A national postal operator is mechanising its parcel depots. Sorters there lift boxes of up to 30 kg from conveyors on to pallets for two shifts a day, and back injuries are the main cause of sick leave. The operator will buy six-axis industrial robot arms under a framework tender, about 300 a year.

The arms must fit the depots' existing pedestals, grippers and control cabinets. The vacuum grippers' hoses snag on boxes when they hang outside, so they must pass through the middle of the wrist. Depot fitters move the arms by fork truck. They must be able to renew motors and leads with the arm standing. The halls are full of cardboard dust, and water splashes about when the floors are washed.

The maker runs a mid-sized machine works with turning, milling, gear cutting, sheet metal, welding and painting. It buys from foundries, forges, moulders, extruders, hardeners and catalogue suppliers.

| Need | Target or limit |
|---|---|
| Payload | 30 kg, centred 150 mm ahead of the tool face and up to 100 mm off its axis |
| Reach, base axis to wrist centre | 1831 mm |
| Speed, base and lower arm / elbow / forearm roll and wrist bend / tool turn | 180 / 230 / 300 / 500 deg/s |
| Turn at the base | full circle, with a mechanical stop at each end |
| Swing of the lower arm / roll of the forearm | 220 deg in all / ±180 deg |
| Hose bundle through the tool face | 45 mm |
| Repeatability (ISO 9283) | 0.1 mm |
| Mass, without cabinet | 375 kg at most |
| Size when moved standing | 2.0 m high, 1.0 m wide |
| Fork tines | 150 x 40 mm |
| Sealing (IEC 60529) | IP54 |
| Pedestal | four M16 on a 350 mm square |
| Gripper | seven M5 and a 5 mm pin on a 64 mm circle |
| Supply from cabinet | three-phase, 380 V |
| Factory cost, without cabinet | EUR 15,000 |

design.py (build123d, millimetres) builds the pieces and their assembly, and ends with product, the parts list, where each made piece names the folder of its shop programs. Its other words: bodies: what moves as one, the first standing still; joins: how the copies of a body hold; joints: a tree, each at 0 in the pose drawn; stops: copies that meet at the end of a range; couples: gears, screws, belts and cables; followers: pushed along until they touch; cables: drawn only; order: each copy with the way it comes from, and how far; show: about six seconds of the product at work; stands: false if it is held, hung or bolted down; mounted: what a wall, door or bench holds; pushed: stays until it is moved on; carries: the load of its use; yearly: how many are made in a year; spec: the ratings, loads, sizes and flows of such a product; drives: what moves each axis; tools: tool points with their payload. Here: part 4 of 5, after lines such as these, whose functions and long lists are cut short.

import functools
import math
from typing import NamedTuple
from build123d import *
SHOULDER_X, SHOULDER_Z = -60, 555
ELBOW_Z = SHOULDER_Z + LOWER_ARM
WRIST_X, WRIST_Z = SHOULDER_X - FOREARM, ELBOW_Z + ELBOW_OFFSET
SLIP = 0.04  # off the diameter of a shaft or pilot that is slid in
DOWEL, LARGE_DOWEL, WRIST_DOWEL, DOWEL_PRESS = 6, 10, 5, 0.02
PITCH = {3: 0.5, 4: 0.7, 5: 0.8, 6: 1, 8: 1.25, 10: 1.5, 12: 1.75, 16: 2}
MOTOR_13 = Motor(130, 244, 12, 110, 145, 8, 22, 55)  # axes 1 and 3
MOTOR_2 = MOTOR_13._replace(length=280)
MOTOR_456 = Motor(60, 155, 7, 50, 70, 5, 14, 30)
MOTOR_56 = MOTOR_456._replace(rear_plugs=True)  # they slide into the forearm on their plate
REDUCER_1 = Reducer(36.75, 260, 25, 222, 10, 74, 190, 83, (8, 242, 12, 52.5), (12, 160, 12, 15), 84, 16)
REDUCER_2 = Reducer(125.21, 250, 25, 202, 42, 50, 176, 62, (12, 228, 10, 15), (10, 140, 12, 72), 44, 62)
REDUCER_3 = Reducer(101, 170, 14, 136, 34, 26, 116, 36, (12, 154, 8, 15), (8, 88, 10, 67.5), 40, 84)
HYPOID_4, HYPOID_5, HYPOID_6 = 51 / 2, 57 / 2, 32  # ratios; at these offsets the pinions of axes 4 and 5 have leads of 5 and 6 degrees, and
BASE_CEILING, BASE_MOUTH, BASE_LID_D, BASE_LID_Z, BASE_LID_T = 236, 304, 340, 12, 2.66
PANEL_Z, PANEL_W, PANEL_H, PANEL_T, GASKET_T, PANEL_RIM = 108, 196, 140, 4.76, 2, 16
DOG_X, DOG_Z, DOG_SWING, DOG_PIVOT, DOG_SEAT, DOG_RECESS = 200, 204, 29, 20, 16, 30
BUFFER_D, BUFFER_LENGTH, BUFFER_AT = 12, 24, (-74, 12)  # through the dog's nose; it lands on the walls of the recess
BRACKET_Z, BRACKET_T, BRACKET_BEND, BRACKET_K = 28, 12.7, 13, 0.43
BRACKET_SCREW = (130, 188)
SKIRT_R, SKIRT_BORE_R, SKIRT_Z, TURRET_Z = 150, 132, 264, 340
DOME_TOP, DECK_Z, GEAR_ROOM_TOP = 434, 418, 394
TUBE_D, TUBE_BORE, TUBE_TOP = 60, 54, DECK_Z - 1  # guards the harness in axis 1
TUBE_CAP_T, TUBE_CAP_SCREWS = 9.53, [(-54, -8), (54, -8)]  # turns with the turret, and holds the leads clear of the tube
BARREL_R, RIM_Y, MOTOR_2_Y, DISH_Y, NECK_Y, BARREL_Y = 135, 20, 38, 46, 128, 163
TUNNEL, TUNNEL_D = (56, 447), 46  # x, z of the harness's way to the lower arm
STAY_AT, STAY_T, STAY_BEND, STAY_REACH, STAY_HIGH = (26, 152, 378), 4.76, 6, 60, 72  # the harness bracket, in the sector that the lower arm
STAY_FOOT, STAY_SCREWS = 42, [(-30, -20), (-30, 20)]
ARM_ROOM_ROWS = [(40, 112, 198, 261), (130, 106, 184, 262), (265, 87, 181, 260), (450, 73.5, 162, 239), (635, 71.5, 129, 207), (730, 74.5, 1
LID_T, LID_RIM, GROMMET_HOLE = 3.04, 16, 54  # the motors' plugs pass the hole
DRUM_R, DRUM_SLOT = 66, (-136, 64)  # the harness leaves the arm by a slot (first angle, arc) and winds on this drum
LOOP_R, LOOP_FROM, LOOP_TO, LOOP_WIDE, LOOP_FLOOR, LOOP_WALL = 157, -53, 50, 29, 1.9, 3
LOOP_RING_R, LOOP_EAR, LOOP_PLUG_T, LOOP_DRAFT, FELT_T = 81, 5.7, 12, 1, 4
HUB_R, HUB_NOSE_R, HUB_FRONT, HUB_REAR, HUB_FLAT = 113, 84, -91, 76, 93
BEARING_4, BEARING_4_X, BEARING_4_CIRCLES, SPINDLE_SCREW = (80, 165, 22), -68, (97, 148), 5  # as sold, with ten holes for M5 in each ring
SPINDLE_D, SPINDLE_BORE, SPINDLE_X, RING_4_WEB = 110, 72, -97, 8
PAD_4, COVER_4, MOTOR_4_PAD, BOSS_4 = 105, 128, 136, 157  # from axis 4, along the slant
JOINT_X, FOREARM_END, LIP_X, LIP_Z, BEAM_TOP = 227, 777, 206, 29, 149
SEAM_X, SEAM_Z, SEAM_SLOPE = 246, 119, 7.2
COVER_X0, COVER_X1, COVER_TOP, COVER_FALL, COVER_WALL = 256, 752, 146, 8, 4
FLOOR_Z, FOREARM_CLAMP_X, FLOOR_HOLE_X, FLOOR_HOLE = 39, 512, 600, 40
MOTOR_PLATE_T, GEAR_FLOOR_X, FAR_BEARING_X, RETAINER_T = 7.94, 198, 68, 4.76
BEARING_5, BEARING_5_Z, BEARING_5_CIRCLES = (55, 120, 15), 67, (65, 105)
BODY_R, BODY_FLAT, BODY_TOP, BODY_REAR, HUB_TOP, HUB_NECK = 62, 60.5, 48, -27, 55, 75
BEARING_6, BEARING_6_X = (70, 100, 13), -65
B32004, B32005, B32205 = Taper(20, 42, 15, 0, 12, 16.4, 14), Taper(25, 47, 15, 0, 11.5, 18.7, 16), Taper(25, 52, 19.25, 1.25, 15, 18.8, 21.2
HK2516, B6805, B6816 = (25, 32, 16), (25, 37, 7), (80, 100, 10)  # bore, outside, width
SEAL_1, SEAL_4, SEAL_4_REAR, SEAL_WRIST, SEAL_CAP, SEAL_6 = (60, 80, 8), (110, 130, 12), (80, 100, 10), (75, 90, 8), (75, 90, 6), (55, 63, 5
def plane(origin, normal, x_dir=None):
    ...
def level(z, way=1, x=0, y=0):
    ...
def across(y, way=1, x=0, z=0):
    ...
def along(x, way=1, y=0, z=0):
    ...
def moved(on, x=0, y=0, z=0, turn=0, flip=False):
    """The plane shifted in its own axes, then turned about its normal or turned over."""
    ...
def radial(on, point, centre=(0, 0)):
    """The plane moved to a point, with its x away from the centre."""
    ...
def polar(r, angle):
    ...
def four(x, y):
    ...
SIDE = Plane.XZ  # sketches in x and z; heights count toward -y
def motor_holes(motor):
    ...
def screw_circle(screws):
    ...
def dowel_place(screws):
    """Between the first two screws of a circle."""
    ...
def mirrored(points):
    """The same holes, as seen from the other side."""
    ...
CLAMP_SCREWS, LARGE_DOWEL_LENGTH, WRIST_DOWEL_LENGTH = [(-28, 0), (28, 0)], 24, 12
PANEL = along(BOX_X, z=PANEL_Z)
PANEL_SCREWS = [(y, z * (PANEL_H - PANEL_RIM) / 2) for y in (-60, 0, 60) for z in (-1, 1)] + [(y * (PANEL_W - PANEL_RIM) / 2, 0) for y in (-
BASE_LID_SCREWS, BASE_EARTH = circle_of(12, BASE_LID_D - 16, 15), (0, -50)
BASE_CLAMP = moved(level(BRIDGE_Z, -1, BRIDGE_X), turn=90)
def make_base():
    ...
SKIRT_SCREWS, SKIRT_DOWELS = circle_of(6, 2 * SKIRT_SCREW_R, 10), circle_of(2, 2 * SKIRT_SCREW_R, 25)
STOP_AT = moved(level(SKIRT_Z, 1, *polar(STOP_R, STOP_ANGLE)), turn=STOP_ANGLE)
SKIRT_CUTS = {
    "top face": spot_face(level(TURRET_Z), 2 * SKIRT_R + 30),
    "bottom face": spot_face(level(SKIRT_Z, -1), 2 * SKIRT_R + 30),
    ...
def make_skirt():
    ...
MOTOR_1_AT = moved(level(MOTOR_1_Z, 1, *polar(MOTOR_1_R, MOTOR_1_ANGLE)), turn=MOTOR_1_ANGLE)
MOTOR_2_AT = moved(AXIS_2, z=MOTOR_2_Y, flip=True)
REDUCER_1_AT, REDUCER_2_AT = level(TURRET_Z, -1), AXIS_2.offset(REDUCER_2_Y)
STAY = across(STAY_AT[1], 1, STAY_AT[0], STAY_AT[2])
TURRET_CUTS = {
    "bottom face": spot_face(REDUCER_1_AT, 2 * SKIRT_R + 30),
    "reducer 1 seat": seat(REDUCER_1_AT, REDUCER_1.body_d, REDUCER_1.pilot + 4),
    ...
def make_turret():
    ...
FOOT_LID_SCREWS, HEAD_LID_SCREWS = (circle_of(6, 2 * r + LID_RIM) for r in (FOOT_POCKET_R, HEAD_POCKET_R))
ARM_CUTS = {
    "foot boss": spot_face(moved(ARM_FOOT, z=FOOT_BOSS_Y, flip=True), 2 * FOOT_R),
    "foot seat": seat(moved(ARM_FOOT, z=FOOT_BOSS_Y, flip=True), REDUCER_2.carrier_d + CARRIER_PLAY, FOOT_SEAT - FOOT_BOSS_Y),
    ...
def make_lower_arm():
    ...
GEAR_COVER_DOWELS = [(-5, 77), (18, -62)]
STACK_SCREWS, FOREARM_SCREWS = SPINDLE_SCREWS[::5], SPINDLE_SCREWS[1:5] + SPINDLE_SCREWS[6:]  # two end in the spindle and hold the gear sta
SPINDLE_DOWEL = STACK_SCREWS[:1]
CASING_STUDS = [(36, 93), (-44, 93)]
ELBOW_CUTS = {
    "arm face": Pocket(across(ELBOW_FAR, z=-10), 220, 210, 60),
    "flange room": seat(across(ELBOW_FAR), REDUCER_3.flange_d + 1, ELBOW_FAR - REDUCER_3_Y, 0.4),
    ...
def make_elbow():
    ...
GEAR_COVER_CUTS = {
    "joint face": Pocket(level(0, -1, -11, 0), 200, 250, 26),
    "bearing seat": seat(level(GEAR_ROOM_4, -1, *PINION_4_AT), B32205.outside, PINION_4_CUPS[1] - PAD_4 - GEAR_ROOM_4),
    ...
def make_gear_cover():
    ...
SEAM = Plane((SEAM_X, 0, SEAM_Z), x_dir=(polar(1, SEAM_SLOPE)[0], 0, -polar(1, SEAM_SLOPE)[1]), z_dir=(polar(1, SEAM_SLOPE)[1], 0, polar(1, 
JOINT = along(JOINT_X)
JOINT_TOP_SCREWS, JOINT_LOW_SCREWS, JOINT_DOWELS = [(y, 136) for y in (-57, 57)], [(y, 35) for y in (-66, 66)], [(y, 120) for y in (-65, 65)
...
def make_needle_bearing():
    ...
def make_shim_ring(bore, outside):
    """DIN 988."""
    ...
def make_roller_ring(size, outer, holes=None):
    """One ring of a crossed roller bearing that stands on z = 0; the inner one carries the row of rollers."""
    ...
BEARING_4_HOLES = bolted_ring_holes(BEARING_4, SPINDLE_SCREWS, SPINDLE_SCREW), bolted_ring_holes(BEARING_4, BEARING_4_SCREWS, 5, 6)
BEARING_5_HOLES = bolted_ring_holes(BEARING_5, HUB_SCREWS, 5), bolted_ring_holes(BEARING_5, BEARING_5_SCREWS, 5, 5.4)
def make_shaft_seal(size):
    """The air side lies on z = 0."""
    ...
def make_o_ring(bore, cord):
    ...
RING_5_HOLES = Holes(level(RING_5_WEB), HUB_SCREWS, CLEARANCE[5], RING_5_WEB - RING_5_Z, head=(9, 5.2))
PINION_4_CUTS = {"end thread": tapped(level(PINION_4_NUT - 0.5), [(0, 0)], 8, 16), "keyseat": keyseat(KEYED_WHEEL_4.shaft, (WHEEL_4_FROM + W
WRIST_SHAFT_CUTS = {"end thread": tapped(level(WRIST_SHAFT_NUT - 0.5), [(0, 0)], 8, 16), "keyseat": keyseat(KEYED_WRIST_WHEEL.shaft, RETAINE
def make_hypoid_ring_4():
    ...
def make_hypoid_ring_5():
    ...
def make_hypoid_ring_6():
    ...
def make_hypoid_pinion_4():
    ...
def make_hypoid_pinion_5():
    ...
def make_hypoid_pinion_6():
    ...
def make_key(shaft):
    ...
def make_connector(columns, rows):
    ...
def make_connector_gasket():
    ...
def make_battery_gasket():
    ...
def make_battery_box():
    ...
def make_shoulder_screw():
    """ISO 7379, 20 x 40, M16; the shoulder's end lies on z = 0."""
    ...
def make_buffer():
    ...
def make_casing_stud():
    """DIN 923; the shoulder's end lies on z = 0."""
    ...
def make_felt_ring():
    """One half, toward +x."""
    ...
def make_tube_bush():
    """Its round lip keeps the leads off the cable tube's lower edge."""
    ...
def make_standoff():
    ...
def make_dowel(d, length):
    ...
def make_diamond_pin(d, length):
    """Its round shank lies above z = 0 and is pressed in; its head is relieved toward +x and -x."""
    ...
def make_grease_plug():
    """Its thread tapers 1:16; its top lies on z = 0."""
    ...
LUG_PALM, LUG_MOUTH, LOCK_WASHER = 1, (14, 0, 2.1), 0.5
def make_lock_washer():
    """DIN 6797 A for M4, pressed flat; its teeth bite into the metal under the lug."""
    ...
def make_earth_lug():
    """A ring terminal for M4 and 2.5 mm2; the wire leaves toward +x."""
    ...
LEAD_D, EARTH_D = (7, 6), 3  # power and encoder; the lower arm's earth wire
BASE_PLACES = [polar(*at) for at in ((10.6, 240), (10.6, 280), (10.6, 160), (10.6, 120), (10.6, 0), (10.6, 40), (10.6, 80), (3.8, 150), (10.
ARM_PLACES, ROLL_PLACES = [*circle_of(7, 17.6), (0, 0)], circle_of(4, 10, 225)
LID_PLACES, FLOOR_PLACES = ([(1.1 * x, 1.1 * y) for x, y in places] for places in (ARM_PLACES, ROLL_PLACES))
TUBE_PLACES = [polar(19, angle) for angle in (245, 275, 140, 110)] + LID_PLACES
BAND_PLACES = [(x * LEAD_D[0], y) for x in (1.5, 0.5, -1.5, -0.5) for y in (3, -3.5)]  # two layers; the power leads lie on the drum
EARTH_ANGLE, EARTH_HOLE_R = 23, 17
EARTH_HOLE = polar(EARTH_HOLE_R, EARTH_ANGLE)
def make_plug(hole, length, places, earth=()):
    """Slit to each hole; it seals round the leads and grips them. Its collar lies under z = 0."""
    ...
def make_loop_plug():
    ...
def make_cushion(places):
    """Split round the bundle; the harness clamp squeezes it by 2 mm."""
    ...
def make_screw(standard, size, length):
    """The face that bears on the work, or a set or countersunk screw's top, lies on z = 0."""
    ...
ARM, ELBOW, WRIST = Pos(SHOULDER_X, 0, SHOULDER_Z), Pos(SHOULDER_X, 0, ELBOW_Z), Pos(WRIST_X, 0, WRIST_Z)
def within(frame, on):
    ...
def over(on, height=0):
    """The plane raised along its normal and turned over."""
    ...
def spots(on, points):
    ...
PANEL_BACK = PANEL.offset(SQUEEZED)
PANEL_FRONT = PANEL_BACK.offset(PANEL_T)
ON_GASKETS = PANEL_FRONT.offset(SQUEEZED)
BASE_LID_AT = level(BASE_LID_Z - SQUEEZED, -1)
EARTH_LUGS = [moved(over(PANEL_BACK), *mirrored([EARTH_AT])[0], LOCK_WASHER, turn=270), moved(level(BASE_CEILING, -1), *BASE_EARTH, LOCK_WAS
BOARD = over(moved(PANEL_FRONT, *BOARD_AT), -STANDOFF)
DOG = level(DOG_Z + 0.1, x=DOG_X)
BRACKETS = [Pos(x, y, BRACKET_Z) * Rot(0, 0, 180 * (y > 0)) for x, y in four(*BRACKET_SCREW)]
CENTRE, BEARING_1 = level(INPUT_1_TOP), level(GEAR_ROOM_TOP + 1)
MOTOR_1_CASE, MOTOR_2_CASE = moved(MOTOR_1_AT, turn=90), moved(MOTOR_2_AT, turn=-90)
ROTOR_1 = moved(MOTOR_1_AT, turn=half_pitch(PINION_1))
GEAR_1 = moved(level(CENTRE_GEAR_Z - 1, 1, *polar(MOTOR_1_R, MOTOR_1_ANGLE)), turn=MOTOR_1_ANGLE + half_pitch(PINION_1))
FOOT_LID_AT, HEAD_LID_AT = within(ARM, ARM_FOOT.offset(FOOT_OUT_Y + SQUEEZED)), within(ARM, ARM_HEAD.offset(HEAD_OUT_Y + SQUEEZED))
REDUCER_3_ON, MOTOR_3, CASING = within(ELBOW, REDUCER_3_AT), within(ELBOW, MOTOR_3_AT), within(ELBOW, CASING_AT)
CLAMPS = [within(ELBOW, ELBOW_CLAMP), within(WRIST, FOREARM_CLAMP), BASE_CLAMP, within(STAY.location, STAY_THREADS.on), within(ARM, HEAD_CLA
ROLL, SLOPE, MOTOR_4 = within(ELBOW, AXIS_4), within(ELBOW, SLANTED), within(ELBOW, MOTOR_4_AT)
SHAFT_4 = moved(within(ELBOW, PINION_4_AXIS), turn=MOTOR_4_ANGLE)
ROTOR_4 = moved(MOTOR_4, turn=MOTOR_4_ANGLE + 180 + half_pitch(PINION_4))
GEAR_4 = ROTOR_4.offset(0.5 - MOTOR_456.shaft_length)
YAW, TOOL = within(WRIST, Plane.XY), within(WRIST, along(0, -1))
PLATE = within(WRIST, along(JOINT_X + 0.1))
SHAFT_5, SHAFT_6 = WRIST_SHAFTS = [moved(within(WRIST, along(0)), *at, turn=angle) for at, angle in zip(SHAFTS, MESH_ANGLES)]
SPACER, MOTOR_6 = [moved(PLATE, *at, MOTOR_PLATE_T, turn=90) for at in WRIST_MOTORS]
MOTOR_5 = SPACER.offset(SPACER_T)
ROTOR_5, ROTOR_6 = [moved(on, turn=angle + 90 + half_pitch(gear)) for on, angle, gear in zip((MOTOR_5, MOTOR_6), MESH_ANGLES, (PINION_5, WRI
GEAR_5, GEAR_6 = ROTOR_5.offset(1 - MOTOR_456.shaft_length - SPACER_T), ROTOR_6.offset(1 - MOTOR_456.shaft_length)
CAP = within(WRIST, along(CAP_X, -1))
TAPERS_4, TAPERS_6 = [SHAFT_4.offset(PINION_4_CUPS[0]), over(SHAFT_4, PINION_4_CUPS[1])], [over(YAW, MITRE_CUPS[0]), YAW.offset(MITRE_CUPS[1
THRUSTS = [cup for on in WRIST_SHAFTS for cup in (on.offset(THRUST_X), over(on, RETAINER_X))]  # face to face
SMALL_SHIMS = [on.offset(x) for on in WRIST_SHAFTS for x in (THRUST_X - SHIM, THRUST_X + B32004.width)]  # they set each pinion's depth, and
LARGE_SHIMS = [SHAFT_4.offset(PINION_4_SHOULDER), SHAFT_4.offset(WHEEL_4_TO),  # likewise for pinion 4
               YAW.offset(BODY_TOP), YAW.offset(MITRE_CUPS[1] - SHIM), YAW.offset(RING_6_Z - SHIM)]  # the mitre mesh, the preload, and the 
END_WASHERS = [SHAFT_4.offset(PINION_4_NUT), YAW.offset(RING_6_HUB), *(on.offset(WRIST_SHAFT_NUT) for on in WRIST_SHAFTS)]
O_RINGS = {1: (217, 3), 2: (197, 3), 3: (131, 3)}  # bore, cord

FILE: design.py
# Each dowel's middle lies on its joint.
DOWELS = spots(SLOPE.offset(PAD_4), GEAR_COVER_DOWELS) + spots(within(WRIST, JOINT), JOINT_DOWELS) + spots(ROLL.offset(SPINDLE_X), SPINDLE_DOWEL)
WRIST_DOWELS = spots(YAW.offset(BODY_TOP), HUB_DOWELS) + spots(TOOL.offset(FLANGE_BEARING + 3), FLANGE_DOWELS)
REDUCERS = [(REDUCER_1_AT, REDUCER_1), (REDUCER_2_AT, REDUCER_2), (REDUCER_3_ON, REDUCER_3)]
LARGE_DOWELS = [at for on, reducer in REDUCERS[1:] for at in spots(on.offset(reducer.face), dowel_place(reducer.carrier_screws))] + spots(level(TURRET_Z), SKIRT_DOWELS)
DIAMOND_PINS = [radial(on, *dowel_place(reducer.case_screws)) for on, reducer in REDUCERS] + [moved(radial(REDUCER_1_AT, *dowel_place(REDUCER_1.carrier_screws)), z=REDUCER_1.face, flip=True)]
# The harness's plugs: z runs from each one's collar into its hole.
TUBE_PLUG, GROMMET = moved(level(DECK_Z + TUBE_CAP_T, -1), turn=90), moved(over(FOOT_LID_AT, LID_T), turn=180)
LOOP_PLUG = within(CASING.location, within(LOOP_EXIT.location, plane((LOOP_R - LOOP_WIDE / 2, 0, LOOP_FLOOR + LOOP_WIDE / 2), (0, 1, 0), (0, 0, 1))))
FLOOR_PLUG = within(WRIST, plane((FLOOR_HOLE_X, 0, FLOOR_Z), (0, 0, -1), (0, 1, 0)))


def mouth(cut, frame=None, sunk=0):
    """The places of screws that stand in these holes, with their heads on the face or on the counterbore's floor."""
    return spots(within(frame or Location(), cut.on).offset(-sunk - (cut.head[1] if len(cut.head) == 2 else 0)), cut.points)


def middles(places, length):
    return [at * Pos(0, 0, -length / 2) for at in places]


def in_keyseat(on, cuts):
    return on.location * cuts["keyseat"].on.offset(-cuts["keyseat"].depth).location


def set_screw(on, cut, shaft, length):
    """Run in until its tip bears on the shaft."""
    return spots(within(on.location, across(shaft / 2 - SLIP / 4 + length, z=cut.on.origin.Z)), cut.points)


def motor_screws(on, motor):
    return spots(on.offset(motor.flange), motor_holes(motor))


GREASE_PLUGS = [at for frame, cuts in ((None, TURRET_CUTS), (ELBOW, ELBOW_CUTS), (WRIST, WRIST_BODY_CUTS), (WRIST, BEAM_CUTS)) for name, cut in cuts.items() if name.startswith("grease") for at in mouth(cut, frame)]

# Cap screws are class 12.9. Every thread takes a sealing thread locker, and every cover or joint face without a gasket a liquid sealant; neither is drawn
CAP_HEAD, BUTTON, SUNK, SET = "ISO4762", "ISO7380", "ISO10642", "ISO4026"
SCREWS = {  # standard, thread, length, places
    "Bracket screw": (CAP_HEAD, 16, 40, spots(level(BRACKET_Z + BRACKET_T), four(*BRACKET_SCREW))),
    "Panel screw": (CAP_HEAD, 5, 12, spots(PANEL_FRONT, PANEL_SCREWS)),
    "Connector screw": (CAP_HEAD, 4, 10, spots(ON_GASKETS.offset(4), PANEL_CUTS["connector threads"].points)),
    "Battery box screw": (CAP_HEAD, 3, 8, spots(ON_GASKETS.offset(3), PANEL_CUTS["battery threads"].points)),
    "Board screw": (CAP_HEAD, 3, 8, spots(BOARD.offset(BOARD_T), BOARD_SCREWS)),
    "Earth screw": (CAP_HEAD, 4, 6, [on.offset(LUG_PALM).location for on in EARTH_LUGS]),
    "Base lid screw": (BUTTON, 5, 10, spots(BASE_LID_AT.offset(BASE_LID_T), BASE_LID_SCREWS)),
    "Carrier 1 screw": (CAP_HEAD, 12, 40, spots(level(BASE_CEILING, -1), screw_circle(REDUCER_1.carrier_screws))),
    "Case 1 screw": (CAP_HEAD, 12, 45, mouth(case_holes(REDUCER_1), REDUCER_1_AT.location)),
    "Skirt screw": (CAP_HEAD, 8, 80, mouth(SKIRT_CUTS["screw holes"])),

    "Tube cap screw": (CAP_HEAD, 5, 20, spots(level(DECK_Z + TUBE_CAP_T), TUBE_CAP_SCREWS)),
    "Harness bracket screw": (CAP_HEAD, 6, 16, spots(STAY.offset(STAY_T), STAY_SCREWS)),
    "Centre gear screw": (CAP_HEAD, 6, 30, mouth(CENTRE_CUTS["screw holes"], CENTRE.location)),
    "Motor 1 screw": (CAP_HEAD, 8, 25, motor_screws(MOTOR_1_AT, MOTOR_13)),
    "Motor 2 screw": (CAP_HEAD, 8, 25, motor_screws(MOTOR_2_AT, MOTOR_2)),
    "Case 2 screw": (CAP_HEAD, 10, 40, mouth(case_holes(REDUCER_2), REDUCER_2_AT.location)),
    "Carrier 2 screw": (CAP_HEAD, 12, 35, mouth(ARM_CUTS["foot holes"], ARM)),
    "Carrier 3 screw": (CAP_HEAD, 10, 35, mouth(ARM_CUTS["head holes"], ARM)),
    "Lid screw": (CAP_HEAD, 5, 12, spots(FOOT_LID_AT.offset(LID_T), FOOT_LID_SCREWS) + spots(HEAD_LID_AT.offset(LID_T), HEAD_LID_SCREWS)),
    "Case 3 screw": (CAP_HEAD, 8, 30, mouth(case_holes(REDUCER_3), REDUCER_3_ON.location)),
    "Motor 3 screw": (CAP_HEAD, 8, 25, motor_screws(MOTOR_3, MOTOR_13)),
    "Casing screw": (CAP_HEAD, 5, 12, mouth(CASING_HOLES, CASING.location)),
    "Clamp screw": (CAP_HEAD, 5, 10, [at for on in CLAMPS for at in spots(on.offset(CLAMP_T), CLAMP_SCREWS)]),
    "Bearing 4 screw": (CAP_HEAD, 5, 30, mouth(BEARING_4_HOLES[1], ROLL.offset(BEARING_4_X).location)),
    "Stack screw": (CAP_HEAD, SPINDLE_SCREW, 45, spots(ROLL.offset(TAIL_X + 6), STACK_SCREWS)),
    "Spindle screw": (CAP_HEAD, SPINDLE_SCREW, 80, spots(ROLL.offset(TAIL_X + 6), FOREARM_SCREWS)),
    "Tail lid screw": (CAP_HEAD, 4, 16, mouth(TAIL_LID_CUTS["screw holes"], ROLL.offset(HUB_REAR).location)),
    "Gear cover screw": (CAP_HEAD, 5, 25, mouth(GEAR_COVER_CUTS["screw holes"], SLOPE.offset(PAD_4).location)),
    "Motor 4 screw": (CAP_HEAD, 5, 18, motor_screws(MOTOR_4, MOTOR_456)),
    "End screw": (SUNK, 8, 20, [on.offset(END_WASHER_T - 0.1).location for on in END_WASHERS[:2]]),
    "Plate screw": (SUNK, 4, 16, mouth(WRIST_MOTOR_PLATE.cuts["screw holes"], PLATE.location, 0.1)),
    "Motor 5 screw": (CAP_HEAD, 5, 50, motor_screws(MOTOR_5, MOTOR_456)),
    "Motor 6 screw": (CAP_HEAD, 5, 12, motor_screws(MOTOR_6, MOTOR_456)),
    "Beam top screw": (CAP_HEAD, 8, 35, spots(within(WRIST, along(SEAM_X)), JOINT_TOP_SCREWS)),
    "Beam low screw": (CAP_HEAD, 6, 35, mouth(BEAM_CUTS["low holes"], WRIST)),
    "Retainer screw": (BUTTON, 5, 16, spots(within(WRIST, along(RETAINER_X + RETAINER_T)), RETAINER_SCREWS)),
    "Wheel screw": (SUNK, 8, 20, [on.offset(END_WASHER_T - 0.1).location for on in END_WASHERS[2:]]),
    "Forearm cover screw": (CAP_HEAD, 4, 16, mouth(COVER_CUTS["screw holes"], WRIST * SEAM.location)),
    "Tip cover screw": (CAP_HEAD, 4, 12, mouth(TIP_COVER_CUTS["screw holes"], WRIST * TIP_SEAM.location)),
    "Bearing 5 screw": (CAP_HEAD, 5, 18, mouth(BEARING_5_HOLES[1], YAW.offset(BEARING_5_Z).location)),
    "Ring 5 screw": (CAP_HEAD, 5, 30, mouth(RING_5_HOLES, WRIST)),
    "Hub screw": (SUNK, 5, 16, mouth(HUB_CUTS["screw holes"], WRIST, 0.1)),
    "Cap screw": (CAP_HEAD, 4, 20, mouth(CAP_CUTS["screw holes"], CAP.location)),
    "Guide screw": (BUTTON, 4, 10, mouth(GUIDE_HOLES, WRIST)),
    "Flange screw": (CAP_HEAD, 4, 30, mouth(FLANGE_CUTS["screw holes"], TOOL.location)),
    "Large set screw": (SET, 8, 8, [at for on, cut in ((GEAR_1, KEYED_PINION_1.cuts["set screw thread"]), (REDUCER_2_AT, input_thread(REDUCER_2)), (REDUCER_3_ON, input_thread(REDUCER_3))) for at in set_screw(on, cut, MOTOR_13.shaft, 8)]),
    "Small set screw": (SET, 4, 5, [at for on, cuts in ((GEAR_4, KEYED_PINION_4.cuts), (GEAR_5, PINION_5_CUTS), (GEAR_6, KEYED_WRIST_PINION.cuts)) for at in set_screw(on, cuts["set screw thread"], MOTOR_456.shaft, 5)]),
}


def screws(name):
    *size, places = SCREWS[name]
    return [at * make_screw(*size) for at in places]


if __name__ == "__main__":
    assembly = Compound(children=[
        Location() * make_base(),  # Base-1
        *[at * make_fork_bracket() for at in BRACKETS[0::2]],  # Fork bracket
        *[at * make_fork_bracket_mirrored() for at in BRACKETS[1::2]],  # Fork bracket mirrored
        Pos(0, 0, BASE_CEILING) * make_cable_tube(),  # Cable tube-1
        level(BASE_CEILING + CABLE_TUBE.outside[0][1]).location * make_tube_bush(),  # Tube bush-1
        BASE_LID_AT.offset(-0.9 * GASKET_T).location * make_base_gasket(),  # Base gasket-1
        BASE_LID_AT.location * make_base_lid(),  # Base lid-1
        *[on.offset(-LOCK_WASHER).location * make_lock_washer() for on in EARTH_LUGS],  # Lock washer
        *[on.location * make_earth_lug() for on in EARTH_LUGS],  # Earth lug
        DOG.location * make_stop_dog(),  # Stop dog-1
        within(DOG.location, across(0, 1, *BUFFER_AT)).location * make_buffer(),  # Buffer-1
        Pos(DOG_X, 0, DOG_Z - DOG_SEAT) * make_shoulder_screw(),  # Dog pivot-1
        PANEL.offset(-0.1 * GASKET_T).location * make_panel_gasket(),  # Panel gasket-1
        PANEL_BACK.location * make_connector_panel(),  # Connector panel-1
        *[moved(PANEL_FRONT, x, 0, -0.1 * GASKET_T).location * make_connector_gasket() for x in CONNECTORS],  # Connector gasket
        moved(PANEL_FRONT, *BATTERY_AT, -0.1 * GASKET_T).location * make_battery_gasket(),  # Battery gasket-1
        moved(ON_GASKETS, CONNECTORS[0]).location * make_connector(3, 7),  # Power connector-1
        moved(ON_GASKETS, CONNECTORS[1]).location * make_connector(6, 12),  # Encoder connector-1
        moved(ON_GASKETS, *BATTERY_AT).location * make_battery_box(),  # Battery box-1
        *[at * make_standoff() for at in spots(BOARD.offset(-STANDOFF), BOARD_SCREWS)],  # Standoff
        BOARD.location * make_battery_board(),  # Battery board-1

        REDUCER_1_AT.location * make_reducer_carrier(REDUCER_1),  # Reducer 1 carrier-1
        REDUCER_1_AT.location * make_reducer_case(REDUCER_1),  # Reducer 1 case-1
        REDUCER_1_AT.location * make_reducer_input(REDUCER_1),  # Reducer 1 input-1
        REDUCER_1_AT.offset(-5).location * make_o_ring(*O_RINGS[1]),  # O-ring 1-1
        Location() * make_turret(),  # Turret-1
        Location() * make_skirt(),  # Skirt-1
        STOP_AT.location * make_stop_pin(),  # Stop pin-1
        *[at * make_dowel(LARGE_DOWEL, LARGE_DOWEL_LENGTH) for at in middles(LARGE_DOWELS, LARGE_DOWEL_LENGTH)],  # Large dowel
        *[on.location * make_diamond_pin(LARGE_DOWEL, LARGE_DOWEL_LENGTH) for on in DIAMOND_PINS],  # Diamond pin
        Pos(0, 0, DECK_Z) * make_tube_cap(),  # Tube cap-1
        TUBE_PLUG.location * make_plug(TUBE_BORE, TUBE_CAP_T, mirrored(TUBE_PLACES), mirrored([EARTH_HOLE])),  # Tube plug-1
        STAY.location * make_harness_bracket(),  # Harness bracket-1
        CENTRE.location * make_centre_gear(),  # Centre gear-1
        BEARING_1.location * make_ball_ring(B6816, False),  # Bearing 6816 inner-1
        BEARING_1.location * make_ball_ring(B6816, True),  # Bearing 6816 outer-1
        over(BEARING_1, B6816[2] + 1 + SEAL_1[2]).location * make_shaft_seal(SEAL_1),  # Seal 1-1
        MOTOR_1_CASE.location * make_motor_case(MOTOR_13),  # Motor 1-1
        ROTOR_1.location * make_motor_rotor(MOTOR_13),  # Rotor 1-1
        GEAR_1.location * make_pinion_1(),  # Pinion 1-1

        MOTOR_2_CASE.location * make_motor_case(MOTOR_2),  # Motor 2-1
        MOTOR_2_AT.location * make_motor_rotor(MOTOR_2),  # Rotor 2-1
        REDUCER_2_AT.location * make_reducer_input(REDUCER_2),  # Reducer 2 input-1
        REDUCER_2_AT.location * make_reducer_case(REDUCER_2),  # Reducer 2 case-1
        REDUCER_2_AT.location * make_reducer_carrier(REDUCER_2),  # Reducer 2 carrier-1
        REDUCER_2_AT.offset(-5).location * make_o_ring(*O_RINGS[2]),  # O-ring 2-1
        ARM * make_lower_arm(),  # Lower arm-1
        FOOT_LID_AT.location * make_foot_lid(),  # Foot lid-1
        HEAD_LID_AT.location * make_head_lid(),  # Head lid-1
        FOOT_LID_AT.offset(-0.9 * GASKET_T).location * make_foot_gasket(),  # Foot gasket-1
        HEAD_LID_AT.offset(-0.9 * GASKET_T).location * make_head_gasket(),  # Head gasket-1
        GROMMET.location * make_plug(GROMMET_HOLE, 12, LID_PLACES, [EARTH_HOLE]),  # Grommet-1

        REDUCER_3_ON.location * make_reducer_carrier(REDUCER_3),  # Reducer 3 carrier-1
        REDUCER_3_ON.location * make_reducer_case(REDUCER_3),  # Reducer 3 case-1
        REDUCER_3_ON.location * make_reducer_input(REDUCER_3),  # Reducer 3 input-1
        REDUCER_3_ON.offset(-5).location * make_o_ring(*O_RINGS[3]),  # O-ring 3-1
        ELBOW * make_elbow(),  # Elbow-1
        MOTOR_3.location * make_motor_case(MOTOR_13),  # Motor 3-1
        MOTOR_3.location * make_motor_rotor(MOTOR_13),  # Rotor 3-1
        *[on.location * make_harness_clamp() for on in CLAMPS],  # Harness clamp
        *[CLAMPS[k].location * make_cushion(ARM_PLACES) for k in (0, 3, 4)],  # Large cushion
        CLAMPS[2].location * make_cushion(BASE_PLACES),  # Base cushion-1
        CLAMPS[1].location * make_cushion(ROLL_PLACES),  # Small cushion-1
        CASING.location * make_loop_floor(),  # Loop floor-1
        CASING.location * make_loop_casing(),  # Loop casing-1
        CASING.location * make_front_casing(),  # Front casing-1
        *[at * make_casing_stud() for at in spots(CASING.offset(LOOP_FLOOR), CASING_STUDS)],  # Casing stud
        *[moved(CASING, z=LOOP_HIGH, turn=turn).location * make_felt_ring() for turn in (0, 180)],  # Felt ring
        LOOP_PLUG.location * make_loop_plug(),  # Loop plug-1

        ROLL.offset(BEARING_4_X).location * make_roller_ring(BEARING_4, True, BEARING_4_HOLES[1]),  # Bearing 4 outer-1
        ROLL.offset(BEARING_4_X).location * make_roller_ring(BEARING_4, False, BEARING_4_HOLES[0]),  # Bearing 4 inner-1
        ROLL.offset(HUB_FRONT + 1).location * make_shaft_seal(SEAL_4),  # Seal 4-1
        ROLL.offset(SPINDLE_X).location * make_spindle(),  # Spindle-1
        ROLL.offset(BEARING_4_X + BEARING_4[2]).location * make_hypoid_ring_4(),  # Hypoid ring 4-1
        ROLL.offset(BEARING_4_X + BEARING_4[2]).location * make_shim_4(),  # Shim 4-1
        ROLL.offset(TAIL_X).location * make_tail_tube(),  # Tail tube-1
        ROLL.offset(HUB_REAR).location * make_tail_lid(),  # Tail lid-1
        over(ROLL, HUB_REAR + SEAL_4_REAR[2] - 5).location * make_shaft_seal(SEAL_4_REAR),  # Tail seal-1
        SHAFT_4.location * make_hypoid_pinion_4(),  # Hypoid pinion 4-1
        SHAFT_4.offset(WHEEL_4_FROM).location * make_wheel_4(),  # Wheel 4-1
        *[on.location * make_taper_ring(B32205, False) for on in TAPERS_4],  # Bearing 32205 inner
        *[on.location * make_taper_ring(B32205, True) for on in TAPERS_4],  # Bearing 32205 outer
        *[on.location * make_shim_ring(B32205.bore, 35) for on in LARGE_SHIMS],  # Large shim
        in_keyseat(SHAFT_4, PINION_4_CUTS) * make_key(KEYED_WHEEL_4.shaft),  # Large key-1
        *[on.location * make_end_washer() for on in END_WASHERS],  # End washer
        SLOPE.offset(PAD_4).location * make_gear_cover(),  # Gear cover-1
        *[at * make_dowel(DOWEL, 16) for at in middles(DOWELS, 16)],  # Dowel
        MOTOR_4.location * make_motor_case(MOTOR_456),  # Motor 4-1
        ROTOR_4.location * make_motor_rotor(MOTOR_456),  # Rotor 4-1
        GEAR_4.location * make_pinion_4(),  # Pinion 4-1

        WRIST * make_forearm(),  # Forearm-1
        WRIST * SEAM.location * make_forearm_cover(),  # Forearm cover-1
        FLOOR_PLUG.location * make_plug(FLOOR_HOLE, FLOOR_Z - LIP_Z, mirrored(FLOOR_PLACES)),  # Floor plug-1
        PLATE.location * make_motor_plate(),  # Motor plate-1
        *[at * make_dowel(PLATE_DOWEL, 12) for at in spots(PLATE.offset(MOTOR_PLATE_T - 6), MOTOR_PLATE_DOWELS)],  # Plate dowel
        MOTOR_5.location * make_motor_case(MOTOR_56),  # Motor 5-1
        ROTOR_5.location * make_motor_rotor(MOTOR_456),  # Rotor 5-1
        MOTOR_6.location * make_motor_case(MOTOR_56),  # Motor 6-1
        ROTOR_6.location * make_motor_rotor(MOTOR_456),  # Rotor 6-1
        SPACER.location * make_motor_spacer(),  # Motor spacer-1
        GEAR_5.location * make_pinion_5(),  # Pinion 5-1
        GEAR_5.offset(PINION_5_JOURNAL).location * make_ball_ring(B6805, False),  # Bearing 6805 inner-1
        GEAR_5.offset(PINION_5_JOURNAL).location * make_ball_ring(B6805, True),  # Bearing 6805 outer-1
        GEAR_6.location * make_wrist_pinion(),  # Wrist pinion-1
        WRIST * make_beam(),  # Beam-1
        WRIST * TIP_SEAM.location * make_tip_cover(),  # Tip cover-1
        within(WRIST, along(RETAINER_X)).location * make_retainer(),  # Retainer-1
        SHAFT_5.location * make_hypoid_pinion_5(),  # Hypoid pinion 5-1
        SHAFT_6.location * make_hypoid_pinion_6(),  # Hypoid pinion 6-1
        *[on.offset(FAR_BEARING_X).location * make_needle_bearing() for on in WRIST_SHAFTS],  # Needle bearing
        *[on.location * make_shim_ring(B32004.bore, 28) for on in SMALL_SHIMS],  # Small shim
        *[on.location * make_taper_ring(B32004, False) for on in THRUSTS],  # Bearing 32004 inner
        *[on.location * make_taper_ring(B32004, True) for on in THRUSTS],  # Bearing 32004 outer
        *[in_keyseat(on, WRIST_SHAFT_CUTS) * make_key(KEYED_WRIST_WHEEL.shaft) for on in WRIST_SHAFTS],  # Small key
        SHAFT_5.offset(RETAINER_X).location * make_wheel_5(),  # Wheel 5-1
        SHAFT_6.offset(RETAINER_X).location * make_wrist_wheel(),  # Wrist wheel-1

        YAW.offset(BEARING_5_Z).location * make_roller_ring(BEARING_5, True, BEARING_5_HOLES[1]),  # Bearing 5 outer-1
        YAW.offset(BEARING_5_Z).location * make_roller_ring(BEARING_5, False, BEARING_5_HOLES[0]),  # Bearing 5 inner-1
        YAW.offset(BEARING_5_Z - SEAL_WRIST[2] - 0.5).location * make_shaft_seal(SEAL_WRIST),  # Wrist seal-1

        over(CAP, CAP_T - CAP_LIP).location * make_shaft_seal(SEAL_CAP),  # Cap seal-1
        WRIST * make_wrist_hub(),  # Wrist hub-1
        WRIST * make_hypoid_ring_5(),  # Hypoid ring 5-1
        YAW.offset(RING_5_Z).location * make_shim_5(),  # Shim 5-1
        WRIST * make_wrist_body(),  # Wrist body-1
        CAP.location * make_wrist_cap(),  # Wrist cap-1
        WRIST * make_hose_guide(),  # Hose guide-1
        WRIST * make_mitre_shaft(),  # Mitre shaft-1
        *[on.location * make_taper_ring(B32005, False) for on in TAPERS_6],  # Bearing 32005 inner
        *[on.location * make_taper_ring(B32005, True) for on in TAPERS_6],  # Bearing 32005 outer
        YAW.offset(MITRE_CUPS[0]).location * make_mitre_spacer(),  # Mitre spacer-1
        WRIST * make_hypoid_ring_6(),  # Hypoid ring 6-1
        TOOL.offset(FLANGE_BEARING).location * make_roller_ring(BEARING_6, True),  # Bearing 6 outer-1
        TOOL.offset(FLANGE_BEARING).location * make_roller_ring(BEARING_6, False),  # Bearing 6 inner-1
        TOOL.location * make_flange_gear(),  # Flange gear-1
        TOOL.offset(GEAR_SHOULDER).location * make_shim_6(),  # Shim 6-1
        TOOL.offset(-SEAL_6_X).location * make_shaft_seal(SEAL_6),  # Seal 6-1
        *[at * make_dowel(WRIST_DOWEL, WRIST_DOWEL_LENGTH) for at in middles(WRIST_DOWELS, WRIST_DOWEL_LENGTH)],  # Wrist dowel
        TOOL.location * make_tool_flange(),  # Tool flange-1

        *[at * make_grease_plug() for at in GREASE_PLUGS],  # Grease plug
        *screws("Bracket screw"),  # Bracket screw
        *screws("Panel screw"),  # Panel screw
        *screws("Connector screw"),  # Connector screw
        *screws("Battery box screw"),  # Battery box screw
        *screws("Board screw"),  # Board screw
        *screws("Earth screw"),  # Earth screw
        *screws("Base lid screw"),  # Base lid screw
        *screws("Carrier 1 screw"),  # Carrier 1 screw
        *screws("Case 1 screw"),  # Case 1 screw
        *screws("Skirt screw"),  # Skirt screw
        *screws("Tube cap screw"),  # Tube cap screw
        *screws("Harness bracket screw"),  # Harness bracket screw
        *screws("Centre gear screw"),  # Centre gear screw
        *screws("Motor 1 screw"),  # Motor 1 screw
        *screws("Motor 2 screw"),  # Motor 2 screw
        *screws("Case 2 screw"),  # Case 2 screw
        *screws("Carrier 2 screw"),  # Carrier 2 screw
        *screws("Carrier 3 screw"),  # Carrier 3 screw
        *screws("Lid screw"),  # Lid screw
        *screws("Case 3 screw"),  # Case 3 screw
        *screws("Motor 3 screw"),  # Motor 3 screw
        *screws("Casing screw"),  # Casing screw
        *screws("Clamp screw"),  # Clamp screw
        *screws("Bearing 4 screw"),  # Bearing 4 screw
        *screws("Stack screw"),  # Stack screw
        *screws("Spindle screw"),  # Spindle screw
        *screws("Tail lid screw"),  # Tail lid screw
        *screws("Gear cover screw"),  # Gear cover screw
        *screws("Motor 4 screw"),  # Motor 4 screw
        *screws("End screw"),  # End screw
        *screws("Plate screw"),  # Plate screw
        *screws("Motor 5 screw"),  # Motor 5 screw
        *screws("Motor 6 screw"),  # Motor 6 screw
        *screws("Beam top screw"),  # Beam top screw
        *screws("Beam low screw"),  # Beam low screw
        *screws("Retainer screw"),  # Retainer screw
        *screws("Wheel screw"),  # Wheel screw
        *screws("Forearm cover screw"),  # Forearm cover screw
        *screws("Tip cover screw"),  # Tip cover screw
        *screws("Bearing 5 screw"),  # Bearing 5 screw
        *screws("Ring 5 screw"),  # Ring 5 screw
        *screws("Hub screw"),  # Hub screw
        *screws("Cap screw"),  # Cap screw
        *screws("Guide screw"),  # Guide screw
        *screws("Flange screw"),  # Flange screw
        *screws("Large set screw"),  # Large set screw
        *screws("Small set screw"),  # Small set screw
    ])


# ---------------------------------------------------------------- the product

def made(folder, material, finish):
    return {"folder": folder, "material": material, "finish": finish}


def unit(name, grams, holes=None, material="steel", finish="ground steel"):
    threads = [{"male": False, "d": holes.d, "pitch": PITCH[holes.d], "from": list(holes.on.from_local_coords((*p, 0))), "to": list(holes.on.from_local_coords((*p, -holes.depth)))} for p in holes.points] if holes else []
    return {"bought": name, "material": material, "finish": finish, "grams": grams, **({"threads": threads} if threads else {})}


def motor_unit(axis, name, case, rotor):
    return {f"Motor {axis}": unit(name, case, material="aluminium", finish="#141416 paint"), f"Rotor {axis}": unit(name, rotor)}


def reducer_unit(axis, reducer, name, case, carrier, shaft):
    name = f"{name}, ratio {reducer.ratio}"
    return {f"Reducer {axis} case": unit(name, case), f"Reducer {axis} carrier": unit(name, carrier, carrier_threads(reducer)),
            f"Reducer {axis} input": unit(name, shaft, INPUT_1_THREADS if reducer is REDUCER_1 else input_thread(reducer))}


def hypoid_unit(axis, ratio, ring, pinion, cuts):
    name = f"hypoid reducer gear set {ratio}:1, lapped pair"
    return {f"Hypoid ring {axis}": unit(name, ring), f"Hypoid pinion {axis}": unit(name, pinion, cuts["end thread"])}


def bearing_unit(piece, name, inner, outer):
    return {f"{piece} inner": unit(name, inner, material="bearing steel"), f"{piece} outer": unit(name, outer, material="bearing steel")}


def seal_unit(size, grams):
    return unit("rotary shaft seal {} x {} x {}, type A, nbr".format(*size), grams, material="rubber", finish="black rubber")


COUNTS = {name: len(row[3]) for name, row in SCREWS.items()} | {"Fork bracket": 2, "Fork bracket mirrored": 2, "Standoff": 4, "Connector gasket": 2, "Plate dowel": 2, "Needle bearing": 2, "Casing stud": 2, "Felt ring": 2}


def copies(*names):
    """A piece's name stands for all its copies."""
    return [copy for name in names for copy in ([name] if name.rpartition("-")[2].isdigit() or name[0] == "@" else [f"{name}-{k + 1}" for k in range(COUNTS.get(name, 1))])]


def hinge(name, on, moves, frame, way=1, **more):
    return {"name": name, "type": "hinge", "on": on, "moves": moves, "at": list(frame.origin), "axis": list(frame.z_dir * way), **more}


def couple(follows, drive, ratio, follower, driver, **more):
    return {"follows": follows, "drive": drive, "ratio": ratio, "between": copies(follower, driver), **more}


def drive(axis, rated, peak, speed, **more):
    return {"joint": f"axis {axis}", "by": copies(f"Motor {axis}", f"Rotor {axis}"), "rated": rated, "peak": peak, "speed": speed, "brake": True, **more}


def put(way, travel, *names):
    return {"put": copies(*names), "from": list(way), "travel": travel}


def first(*names):
    return {"put": copies(*names)}


def group(name, *steps):
    return {"group": name, "steps": list(steps)}


def driven(*names):
    """Screws go in along their own axes."""
    name, _, number = names[0].rpartition("-") if names[0][-1].isdigit() else (names[0], "", 1)
    return put(Plane(SCREWS[name][3][int(number) - 1]).z_dir, SCREWS[name][2] + 300, *names)


def motor_group(axis, rotor, gear, screw, *steps):
    return group(f"motor {axis}", first(f"Motor {axis}", f"Rotor {axis}"), put(-rotor.z_dir, 120, gear), driven(screw), *steps)


def rings(bearing, k):
    return f"Bearing {bearing} inner-{k}", f"Bearing {bearing} outer-{k}"


def wrist_shaft_group(axis):
    pair = (2 * axis - 9, 2 * axis - 8)
    return group(f"shaft {axis}", first(f"Hypoid pinion {axis}"), *(step for k in pair for step in (put(REAR, 60, f"Small shim-{k}"), put(REAR, 60, *rings(32004, k)))))


def reducer_group(axis, on, carrier_pin, *steps):
    return group(f"reducer {axis}", first(f"Reducer {axis} case", f"Reducer {axis} carrier", *["Reducer 1 input"] * (axis == 1)),
                 put(-on.z_dir, 50, f"O-ring {axis}"), put(-on.z_dir, 50, f"Diamond pin-{axis}"), put(on.z_dir, 30, carrier_pin), *steps)


def clamp(k, cushion, travel):
    way = CLAMPS[k - 1].z_dir
    return [put(way, travel, cushion), put(way, travel, f"Harness clamp-{k}"), driven(f"Clamp screw-{2 * k - 1}", f"Clamp screw-{2 * k}")]


def earth(k, travel):
    way = EARTH_LUGS[k - 1].z_dir
    return [put(way, travel, f"Lock washer-{k}"), put(way, travel, f"Earth lug-{k}"), driven(f"Earth screw-{k}")]


def plugs(*numbers):
    return [put(Plane(GREASE_PLUGS[k - 1]).z_dir, 30, f"Grease plug-{k}") for k in numbers]


UP, DOWN, REAR, FRONT, FAR, NEAR = (0, 0, 1), (0, 0, -1), (1, 0, 0), (-1, 0, 0), (0, 1, 0), (0, -1, 0)
WHITE, BLACK = "#e4e6ee paint", "#1b1b1e paint"
IRON, ALLOY, GEAR_STEEL, SHEET_STEEL, PLATE_STEEL = "ductile iron", "aluminium A356", "case-hardening steel 16MnCr5", "mild steel S235", "structural steel S355"
SERVO = "AC servo motor {} frame, {} at 3000 rpm, 5000 rpm at most, shaft oil seal, 24 V brake, PTC thermal protector, 23-bit absolute encoder"


def run(side, *points, lay=0):
    """A stretch of the harness's trunk as (body, plane); z is its heading, and x is carried on from `side`, turning by `lay` degrees a point."""
    side, last, planes = Vector(side), Vector(points[0][2]), []
    for body, at, way in points:
        way = Vector(way).normalized()
        if way.cross(last).length > 1e-6:
            side = side.rotate(Axis((0, 0, 0), last.cross(way)), last.get_angle(way))
        planes.append((body, Plane(at, x_dir=side, z_dir=way)))
        side, last = side.rotate(Axis((0, 0, 0), way), lay), way
    return planes


def onward(before, *points, lay=0):
    """A stretch that carries on from the one before."""
    body, on = before[-1]
    return run(on.x_dir, (body, on.origin, on.z_dir), *points, lay=lay)[1:]


def through(body, on, way, reach=14):
    """Straight through a clamp."""
    return [(body, on.offset(CLAMP_HIGH / 2).origin + Vector(way) * s, way) for s in (-reach, reach)]


def on_loop(body, centre, r, angle, way):
    """A point of the band in the loop casing, on a circle about `centre`."""
    on = moved(CASING, *centre, LOOP_FLOOR + LOOP_WIDE / 2, angle)
    return body, on.from_local_coords((r, 0)), on.y_dir * way


# The harness is. It is gripped on both sides of each joint. Its leads are torsion cable for 360 degrees a metre: axis 1 twists 0.77 m of them, axis 2 0.47 m and axis 4 0.58 m.
BAND_R, LOOP_AT = DRUM_R + 6.5, LOOP_FROM + 71  # the rolling bend as the robot stands
BAND_BEND = LOOP_BEND - (BAND_R - DRUM_R)
BASE_RUN = run(FAR, *through("base", BASE_CLAMP, FRONT), ("base", (50, 35, 46), (-0.75, 0.66, 0)), ("base", (-35, 85, 56), (-1, 0, 0.15)), ("base", (-98, 15, 76), (0, -1, 0.2)),
               ("base", (-45, -62, 108), (1, -0.2, 0.4)), ("base", (12, -40, 155), (0.2, 0.6, 0.75)), ("base", (0, 0, BASE_CEILING - 14), UP))
TUBE_RUN = run(TUBE_PLUG.x_dir, *(("turret", (0, 0, DECK_Z + z), UP) for z in (-12, TUBE_CAP_T + 3)))
LOOP_2_TO = GROMMET.offset(-45).origin  # on axis 2: the loop is a half circle from the bracket's clamp, which only twists as the arm swings
LOOP_2_RADIUS = (LOOP_2_TO - CLAMPS[3].offset(CLAMP_HIGH / 2).origin).project_to_plane(SIDE) / 2
LOOP_2_AT = Plane(LOOP_2_TO - LOOP_2_RADIUS, x_dir=-LOOP_2_RADIUS, z_dir=Vector(FAR).cross(LOOP_2_RADIUS))
LOOP_2 = [*through("turret", CLAMPS[3], FAR), *(("turret", on.from_local_coords((LOOP_2_RADIUS.length, 0)), on.y_dir) for on in (moved(LOOP_2_AT, turn=turn) for turn in range(0, 180, 45))),
          ("lower arm", LOOP_2_TO, NEAR), ("lower arm", GROMMET.offset(-10).origin, NEAR)]
TURRET_RUN = onward(TUBE_RUN, ("turret", (30, 16, 468), (0.75, 0.66, 0.1)), ("turret", (TUNNEL[0], 64, TUNNEL[1] + 3), (0, 1, -0.15)), ("turret", (TUNNEL[0], NECK_Y - 12, TUNNEL[1] - 2), FAR),
                    ("turret", (49, 158, 412), (-0.17, 0.55, -0.8)), *LOOP_2[:-2], lay=14)
FOOT_RUN = run(GROMMET.x_dir, *LOOP_2[-2:], ("lower arm", GROMMET.offset(13).origin, NEAR))
ARM_RUN = onward(FOOT_RUN, ("lower arm", (SHOULDER_X, 226, SHOULDER_Z + 50), UP), *(("lower arm", (SHOULDER_X, (near + far) / 2, SHOULDER_Z + z), (0, -0.15, 1)) for z, _, near, far in ARM_ROOM_ROWS[2:6]),
                 ("lower arm", (SHOULDER_X, 112, ELBOW_Z - 70), (0, -0.4, 1)), *through("lower arm", CLAMPS[4], UP),
                 ("lower arm", (SHOULDER_X + 3, 92, ELBOW_Z + 42), (-0.1, -0.25, 1)), ("lower arm", (SHOULDER_X - 16, 76, ELBOW_Z + 66), (-0.9, -0.7, 0.15)))
BAND_RUN = run(FAR, *(on_loop("lower arm", (0, 0), BAND_R, angle, -1) for angle in (-134, -175, -215)),
               *(on_loop("elbow", (0, 0), BAND_R, angle, -1) for angle in (110, 80, 50, LOOP_AT)), on_loop("elbow", polar(DRUM_R + LOOP_BEND, LOOP_AT), BAND_BEND, LOOP_AT - 90, 1), on_loop("elbow", (0, 0), BAND_R + 2 * BAND_BEND, LOOP_AT, 1))
EXIT_RUN = run(LOOP_PLUG.x_dir, *(("elbow", LOOP_PLUG.offset(s).origin, LOOP_PLUG.z_dir) for s in (-2, LOOP_PLUG_T + 2)))
ELBOW_RUN = onward(EXIT_RUN, ("elbow", (-8, 28, ELBOW_Z - 148), (0, -1, -0.25)), ("elbow", (30, -16, ELBOW_Z - 146), (1, -0.2, 0.25)),
                   ("elbow", (72, -20, ELBOW_Z - 100), (0.3, 0, 1)), *through("elbow", CLAMPS[0], UP))
ROLL_RUN = run(FAR, ("elbow", (84, 0, WRIST_Z - 120), (0, 0.3, 1)), ("elbow", (86, 22, WRIST_Z - 50), UP), ("elbow", (SHOULDER_X + HUB_REAR + 12, 0, WRIST_Z + 14), FRONT), ("forearm", (WRIST_X + COVER_X1 - 30, 0, WRIST_Z + 8), FRONT),
               ("forearm", (WRIST_X + FLOOR_HOLE_X + 32, 0, WRIST_Z - 4), FRONT))
FLOOR_RUN = run(FLOOR_PLUG.x_dir, *(("forearm", FLOOR_PLUG.offset(s).origin, UP) for s in (FLOOR_Z - LIP_Z + 1, -4)), ("forearm", FLOOR_PLUG.origin + (-32, 0, 34), FRONT), *through("forearm", CLAMPS[1], FRONT))
TRUNK = [(BASE_RUN, BASE_PLACES), (TUBE_RUN, TUBE_PLACES), (TURRET_RUN, ARM_PLACES), (FOOT_RUN, LID_PLACES), (ARM_RUN, ARM_PLACES), (BAND_RUN, BAND_PLACES), (EXIT_RUN, LID_PLACES), (ELBOW_RUN, ARM_PLACES), (ROLL_RUN, ROLL_PLACES), (FLOOR_RUN, FLOOR_PLACES)]
LEADS = {  # motor's plane and type, its body, and points from the trunk on to its plugs
    1: (MOTOR_1_CASE, MOTOR_13, "turret", [((58, 4, 484), (1, 0.45, 0)), ((135, 32, 500), (0.6, 0, 0.8))]),
    2: (MOTOR_2_CASE, MOTOR_2, "turret", [((-45, -55, 461), (-0.4, -1, 0))]),
    3: (MOTOR_3, MOTOR_13, "elbow", [((84, -70, ELBOW_Z + 50), NEAR), ((55, -150, ELBOW_Z + 12), (-0.4, -1, -0.4))]),
    4: (MOTOR_4, MOTOR_456, "elbow", [((72, -80, ELBOW_Z + 105), (-0.3, -1, 0.4)), ((-20, -165, ELBOW_Z + 118), (-1, -0.7, 0))]),
    5: (MOTOR_5, MOTOR_56, "forearm", []),
    6: (MOTOR_6, MOTOR_56, "forearm", []),
}


def strand(planes, place):
    return [(body, on.from_local_coords(place), on.z_dir) for body, on in planes]


def trunk(lead):
    """One of the twelve leads, at its place beside the trunk's line for as long as it follows it."""
    return [point for planes, places in TRUNK if lead + len(places) >= len(TUBE_PLACES) for point in strand(planes, places[lead - len(TUBE_PLACES)])]


def cable(d, points, finish="black rubber"):
    return {"d": d, "finish": finish, "through": [[body, list(at), list(way)] for body, at, way in points]}


def pin(connector, x, y):
    return "base", ON_GASKETS.from_local_coords((CONNECTORS[connector] + x, y, -CONNECTOR_DEPTH)), FRONT


def motor_leads(axis):
    on, motor, body, beyond = LEADS[axis]
    for k, (at, way) in enumerate(motor_plugs(motor)):
        plug = on.from_local_coords(at)
        branch = [(body, Vector(p) + (plug - on.from_local_coords((at[0], 0, at[2]))) * 0.4, heading) for p, heading in beyond]
        yield cable(LEAD_D[k], [pin(k, 10 * (axis % 3 - 1), 10 * (axis > 3) - 20), *trunk(2 * axis - 2 + k), *branch, (body, plug, on.z_dir * -way[2])])


# Supply, from the controller's cabinet, which holds the drives, the brake relays and the two-channel stop circuit that cuts them:
#   drive outputs, 3 x 380 V: motors 1 and 3 8 A (24 A peak) and motor 2 12.5 A (33 A peak), wound for 1.2 N m/A, so 325 V of back-EMF at most, on the power connector's nine 40 A poles;
#     motors 4 to 6 2 A (6 A peak), on nine of its 10 A poles; then each motor's 7 mm lead (4 x 1.5 mm2 with earth, thin-walled ETFE cores)
#   24 V, 4 A, from the brake relays: brakes 1 to 3 0.9 A, brakes 4 to 6 0.3 A; 12 poles of the encoder connector, then a screened pair in each motor's 6 mm lead
#   5 V, 0.9 A, from the drives: six encoders with their motors' thermistors, 0.15 A each; 24 poles for supply and data and 6 for the screens, then two twisted pairs in the same leads
#   3.6 V, 0.4 mA, from the battery box through the battery board's fuse and diode to 14 bridged poles of the encoder connector, then a third pair: keeps the encoders' turns while the power is off
#   protective earth, 2.5 mm2: from the power connector to a screw of its own on the panel, on the base and in the lower arm's foot; each motor's earth core earths the link that it is screwed to
CABLES = [lead for axis in LEADS for lead in motor_leads(axis)] + [
    cable(2.5, [("base", PANEL_BACK.from_local_coords((*BATTERY_AT, 0)), FRONT), ("base", BOARD.from_local_coords((-8, 38, 26)), UP), ("base", BOARD.from_local_coords((*BOARD_PLUGS[0], 8)), REAR)], "red rubber"),
    cable(2.5, [("base", BOARD.from_local_coords((*BOARD_PLUGS[1], 8)), FRONT), ("base", BOARD.from_local_coords((-20, -4, 38)), NEAR), (*pin(1, 8, 30)[:2], REAR)], "red rubber"),
    cable(EARTH_D, [pin(0, 0, -34), ("base", PANEL_BACK.from_local_coords((-30, -46, -26)), FAR), ("base", PANEL_BACK.from_local_coords((40, -4, -22)), (0.2, 1, 0.4)), ("base", EARTH_LUGS[0].from_local_coords(LUG_MOUTH), -EARTH_LUGS[0].x_dir)], "green rubber"),
    cable(EARTH_D, [pin(0, 0, 34), ("base", (100, -20, 170), (-1, 0.4, 0.6)), ("base", EARTH_LUGS[1].from_local_coords((LUG_MOUTH[0] + 25, 0, 14)), (-1, 0.3, 0.6)), ("base", EARTH_LUGS[1].from_local_coords(LUG_MOUTH), -EARTH_LUGS[1].x_dir)], "green rubber"),
    cable(EARTH_D, [pin(0, 10, -34), *(point for planes, r in ((BASE_RUN, 12.6), (TUBE_RUN, EARTH_HOLE_R), (TURRET_RUN, 10.8), (FOOT_RUN, EARTH_HOLE_R)) for point in strand(planes, polar(r, EARTH_ANGLE))),
                    ("lower arm", EARTH_LUGS[2].from_local_coords((46, -6, 26)), NEAR), ("lower arm", EARTH_LUGS[2].from_local_coords(LUG_MOUTH), -EARTH_LUGS[2].x_dir)], "green rubber"),
    cable(30, LOOP_2[1:], "black plastic")]  # a slit corrugated conduit over the loop of axis 2

product = {
    "name": "Six-axis hollow-wrist industrial robot, 30 kg, 1831 mm",
    "yearly": 300,
    "pieces": {
        "Base": made("base", IRON, BLACK),
        "Fork bracket": made("fork_bracket", PLATE_STEEL, BLACK),
        "Fork bracket mirrored": made("fork_bracket_mirrored", PLATE_STEEL, BLACK),
        "Base lid": made("base_lid", SHEET_STEEL, BLACK),
        "Base gasket": made("base_gasket", "rubber NBR", "black rubber"),
        "Cable tube": made("cable_tube", "steel C45", "ground steel"),
        "Stop dog": made("stop_dog", "alloy steel 42CrMo4", "blackened steel"),
        "Stop pin": made("stop_pin", "stainless steel 304", "blackened steel"),
        "Panel gasket": made("panel_gasket", "rubber NBR", "black rubber"),
        "Connector panel": made("connector_panel", SHEET_STEEL, BLACK),
        "Battery board": made("battery_board", "FR4", "green plastic"),
        "Turret": made("turret", IRON, WHITE),
        "Skirt": made("skirt", IRON, WHITE),
        "Centre gear": made("centre_gear", GEAR_STEEL, "ground steel"),
        "Pinion 1": made("pinion_1", GEAR_STEEL, "ground steel"),
        "Tube cap": made("tube_cap", SHEET_STEEL, WHITE),
        "Harness bracket": made("harness_bracket", SHEET_STEEL, WHITE),
        "Lower arm": made("lower_arm", IRON, WHITE),
        "Foot lid": made("foot_lid", SHEET_STEEL, WHITE),
        "Head lid": made("head_lid", SHEET_STEEL, WHITE),
        "Foot gasket": made("foot_gasket", "rubber NBR", "black rubber"),
        "Head gasket": made("head_gasket", "rubber NBR", "black rubber"),
        "Elbow": made("elbow", ALLOY, WHITE),
        "Loop floor": made("loop_floor", "steel DC01", WHITE),
        "Loop casing": made("loop_casing", "ABS", "#e4e6ee plastic"),
        "Front casing": made("front_casing", "ABS", "#e4e6ee plastic"),
        "Harness clamp": made("harness_clamp", "steel DC01", "zinc steel"),
        "Spindle": made("spindle", "alloy steel 42CrMo4", "ground steel"),
        "Tail tube": made("tail_tube", "steel C45", "ground steel"),
        "Tail lid": made("tail_lid", "aluminium 6061-T6", WHITE),
        "Wheel 4": made("wheel_4", GEAR_STEEL, "ground steel"),
        "Pinion 4": made("pinion_4", GEAR_STEEL, "ground steel"),
        "End washer": made("end_washer", "steel C45", "bright steel"),
        "Gear cover": made("gear_cover", ALLOY, WHITE),
        "Forearm": made("forearm", ALLOY, WHITE),
        "Forearm cover": made("forearm_cover", ALLOY, WHITE),
        "Motor plate": made("motor_plate", SHEET_STEEL, "blackened steel"),
        "Motor spacer": made("motor_spacer", "aluminium 6061-T6", "aluminium"),
        "Pinion 5": made("pinion_5", GEAR_STEEL, "ground steel"),
        "Wheel 5": made("wheel_5", GEAR_STEEL, "ground steel"),
        "Wrist pinion": made("wrist_pinion", GEAR_STEEL, "ground steel"),
        "Wrist wheel": made("wrist_wheel", GEAR_STEEL, "ground steel"),
        "Beam": made("beam", ALLOY, WHITE),
        "Tip cover": made("tip_cover", ALLOY, WHITE),
        "Retainer": made("retainer", PLATE_STEEL, "bright steel"),
        "Shim 4": made("shim_4", "steel DC01", "bright steel"),
        "Shim 5": made("shim_5", "steel DC01", "bright steel"),
        "Shim 6": made("shim_6", "steel DC01", "bright steel"),
        "Mitre spacer": made("mitre_spacer", "steel C45", "bright steel"),
        "Wrist hub": made("wrist_hub", "alloy steel 42CrMo4", "blackened steel"),
        "Wrist body": made("wrist_body", ALLOY, BLACK),
        "Wrist cap": made("wrist_cap", "aluminium 7075-T6", "#3a3b3f paint"),
        "Hose guide": made("hose_guide", "ASA", "black plastic"),
        "Mitre shaft": made("mitre_shaft", GEAR_STEEL, "ground steel"),
        "Flange gear": made("flange_gear", GEAR_STEEL, "blackened steel"),
        "Tool flange": made("tool_flange", "alloy steel 42CrMo4", "ground steel"),

        **motor_unit(1, SERVO.format(130, "3 kW, 9.55 N m"), 10000, 3000),
        **motor_unit(2, SERVO.format(130, "4.7 kW, 15 N m"), 12200, 3800),
        **motor_unit(3, SERVO.format(130, "3 kW, 9.55 N m"), 10000, 3000),
        **motor_unit(4, SERVO.format(60, "600 W, 1.91 N m"), 1500, 450),
        **motor_unit(5, SERVO.format(60, "600 W, 1.91 N m"), 1500, 450),
        **motor_unit(6, SERVO.format(60, "600 W, 1.91 N m"), 1500, 450),
        **reducer_unit(1, REDUCER_1, "hollow cycloidal reducer 1100 N m with roller main bearings for a tilting moment of 4400 N m, 8800 N m momentary", 8700, 12300, 1700),
        **reducer_unit(2, REDUCER_2, "cycloidal reducer 1600 N m with main bearings", 9000, 12500, 1000),
        **reducer_unit(3, REDUCER_3, "cycloidal reducer 500 N m with main bearings", 2900, 4200, 800),
        **hypoid_unit(4, HYPOID_4, 1560, 340, PINION_4_CUTS),
        **hypoid_unit(5, HYPOID_5, 650, 580, WRIST_SHAFT_CUTS),
        **hypoid_unit(6, HYPOID_6, 310, 590, WRIST_SHAFT_CUTS),
        **bearing_unit("Bearing 4", "crossed roller bearing 80 x 165 x 22, both rings drilled 10 x 5.5, static 50.9 kN", 1120, 1480),
        **bearing_unit("Bearing 5", "crossed roller bearing 55 x 120 x 15, both rings drilled, static 29.5 kN", 400, 600),
        **bearing_unit("Bearing 6", "crossed roller bearing 70 x 100 x 13, split outer ring, dynamic 19.4 kN, static 27.7 kN", 175, 175),
        **bearing_unit("Bearing 6816", "ball bearing 6816, 80 x 100 x 10", 75, 75),
        **bearing_unit("Bearing 6805", "ball bearing 6805, 25 x 37 x 7, sealed", 9, 13),
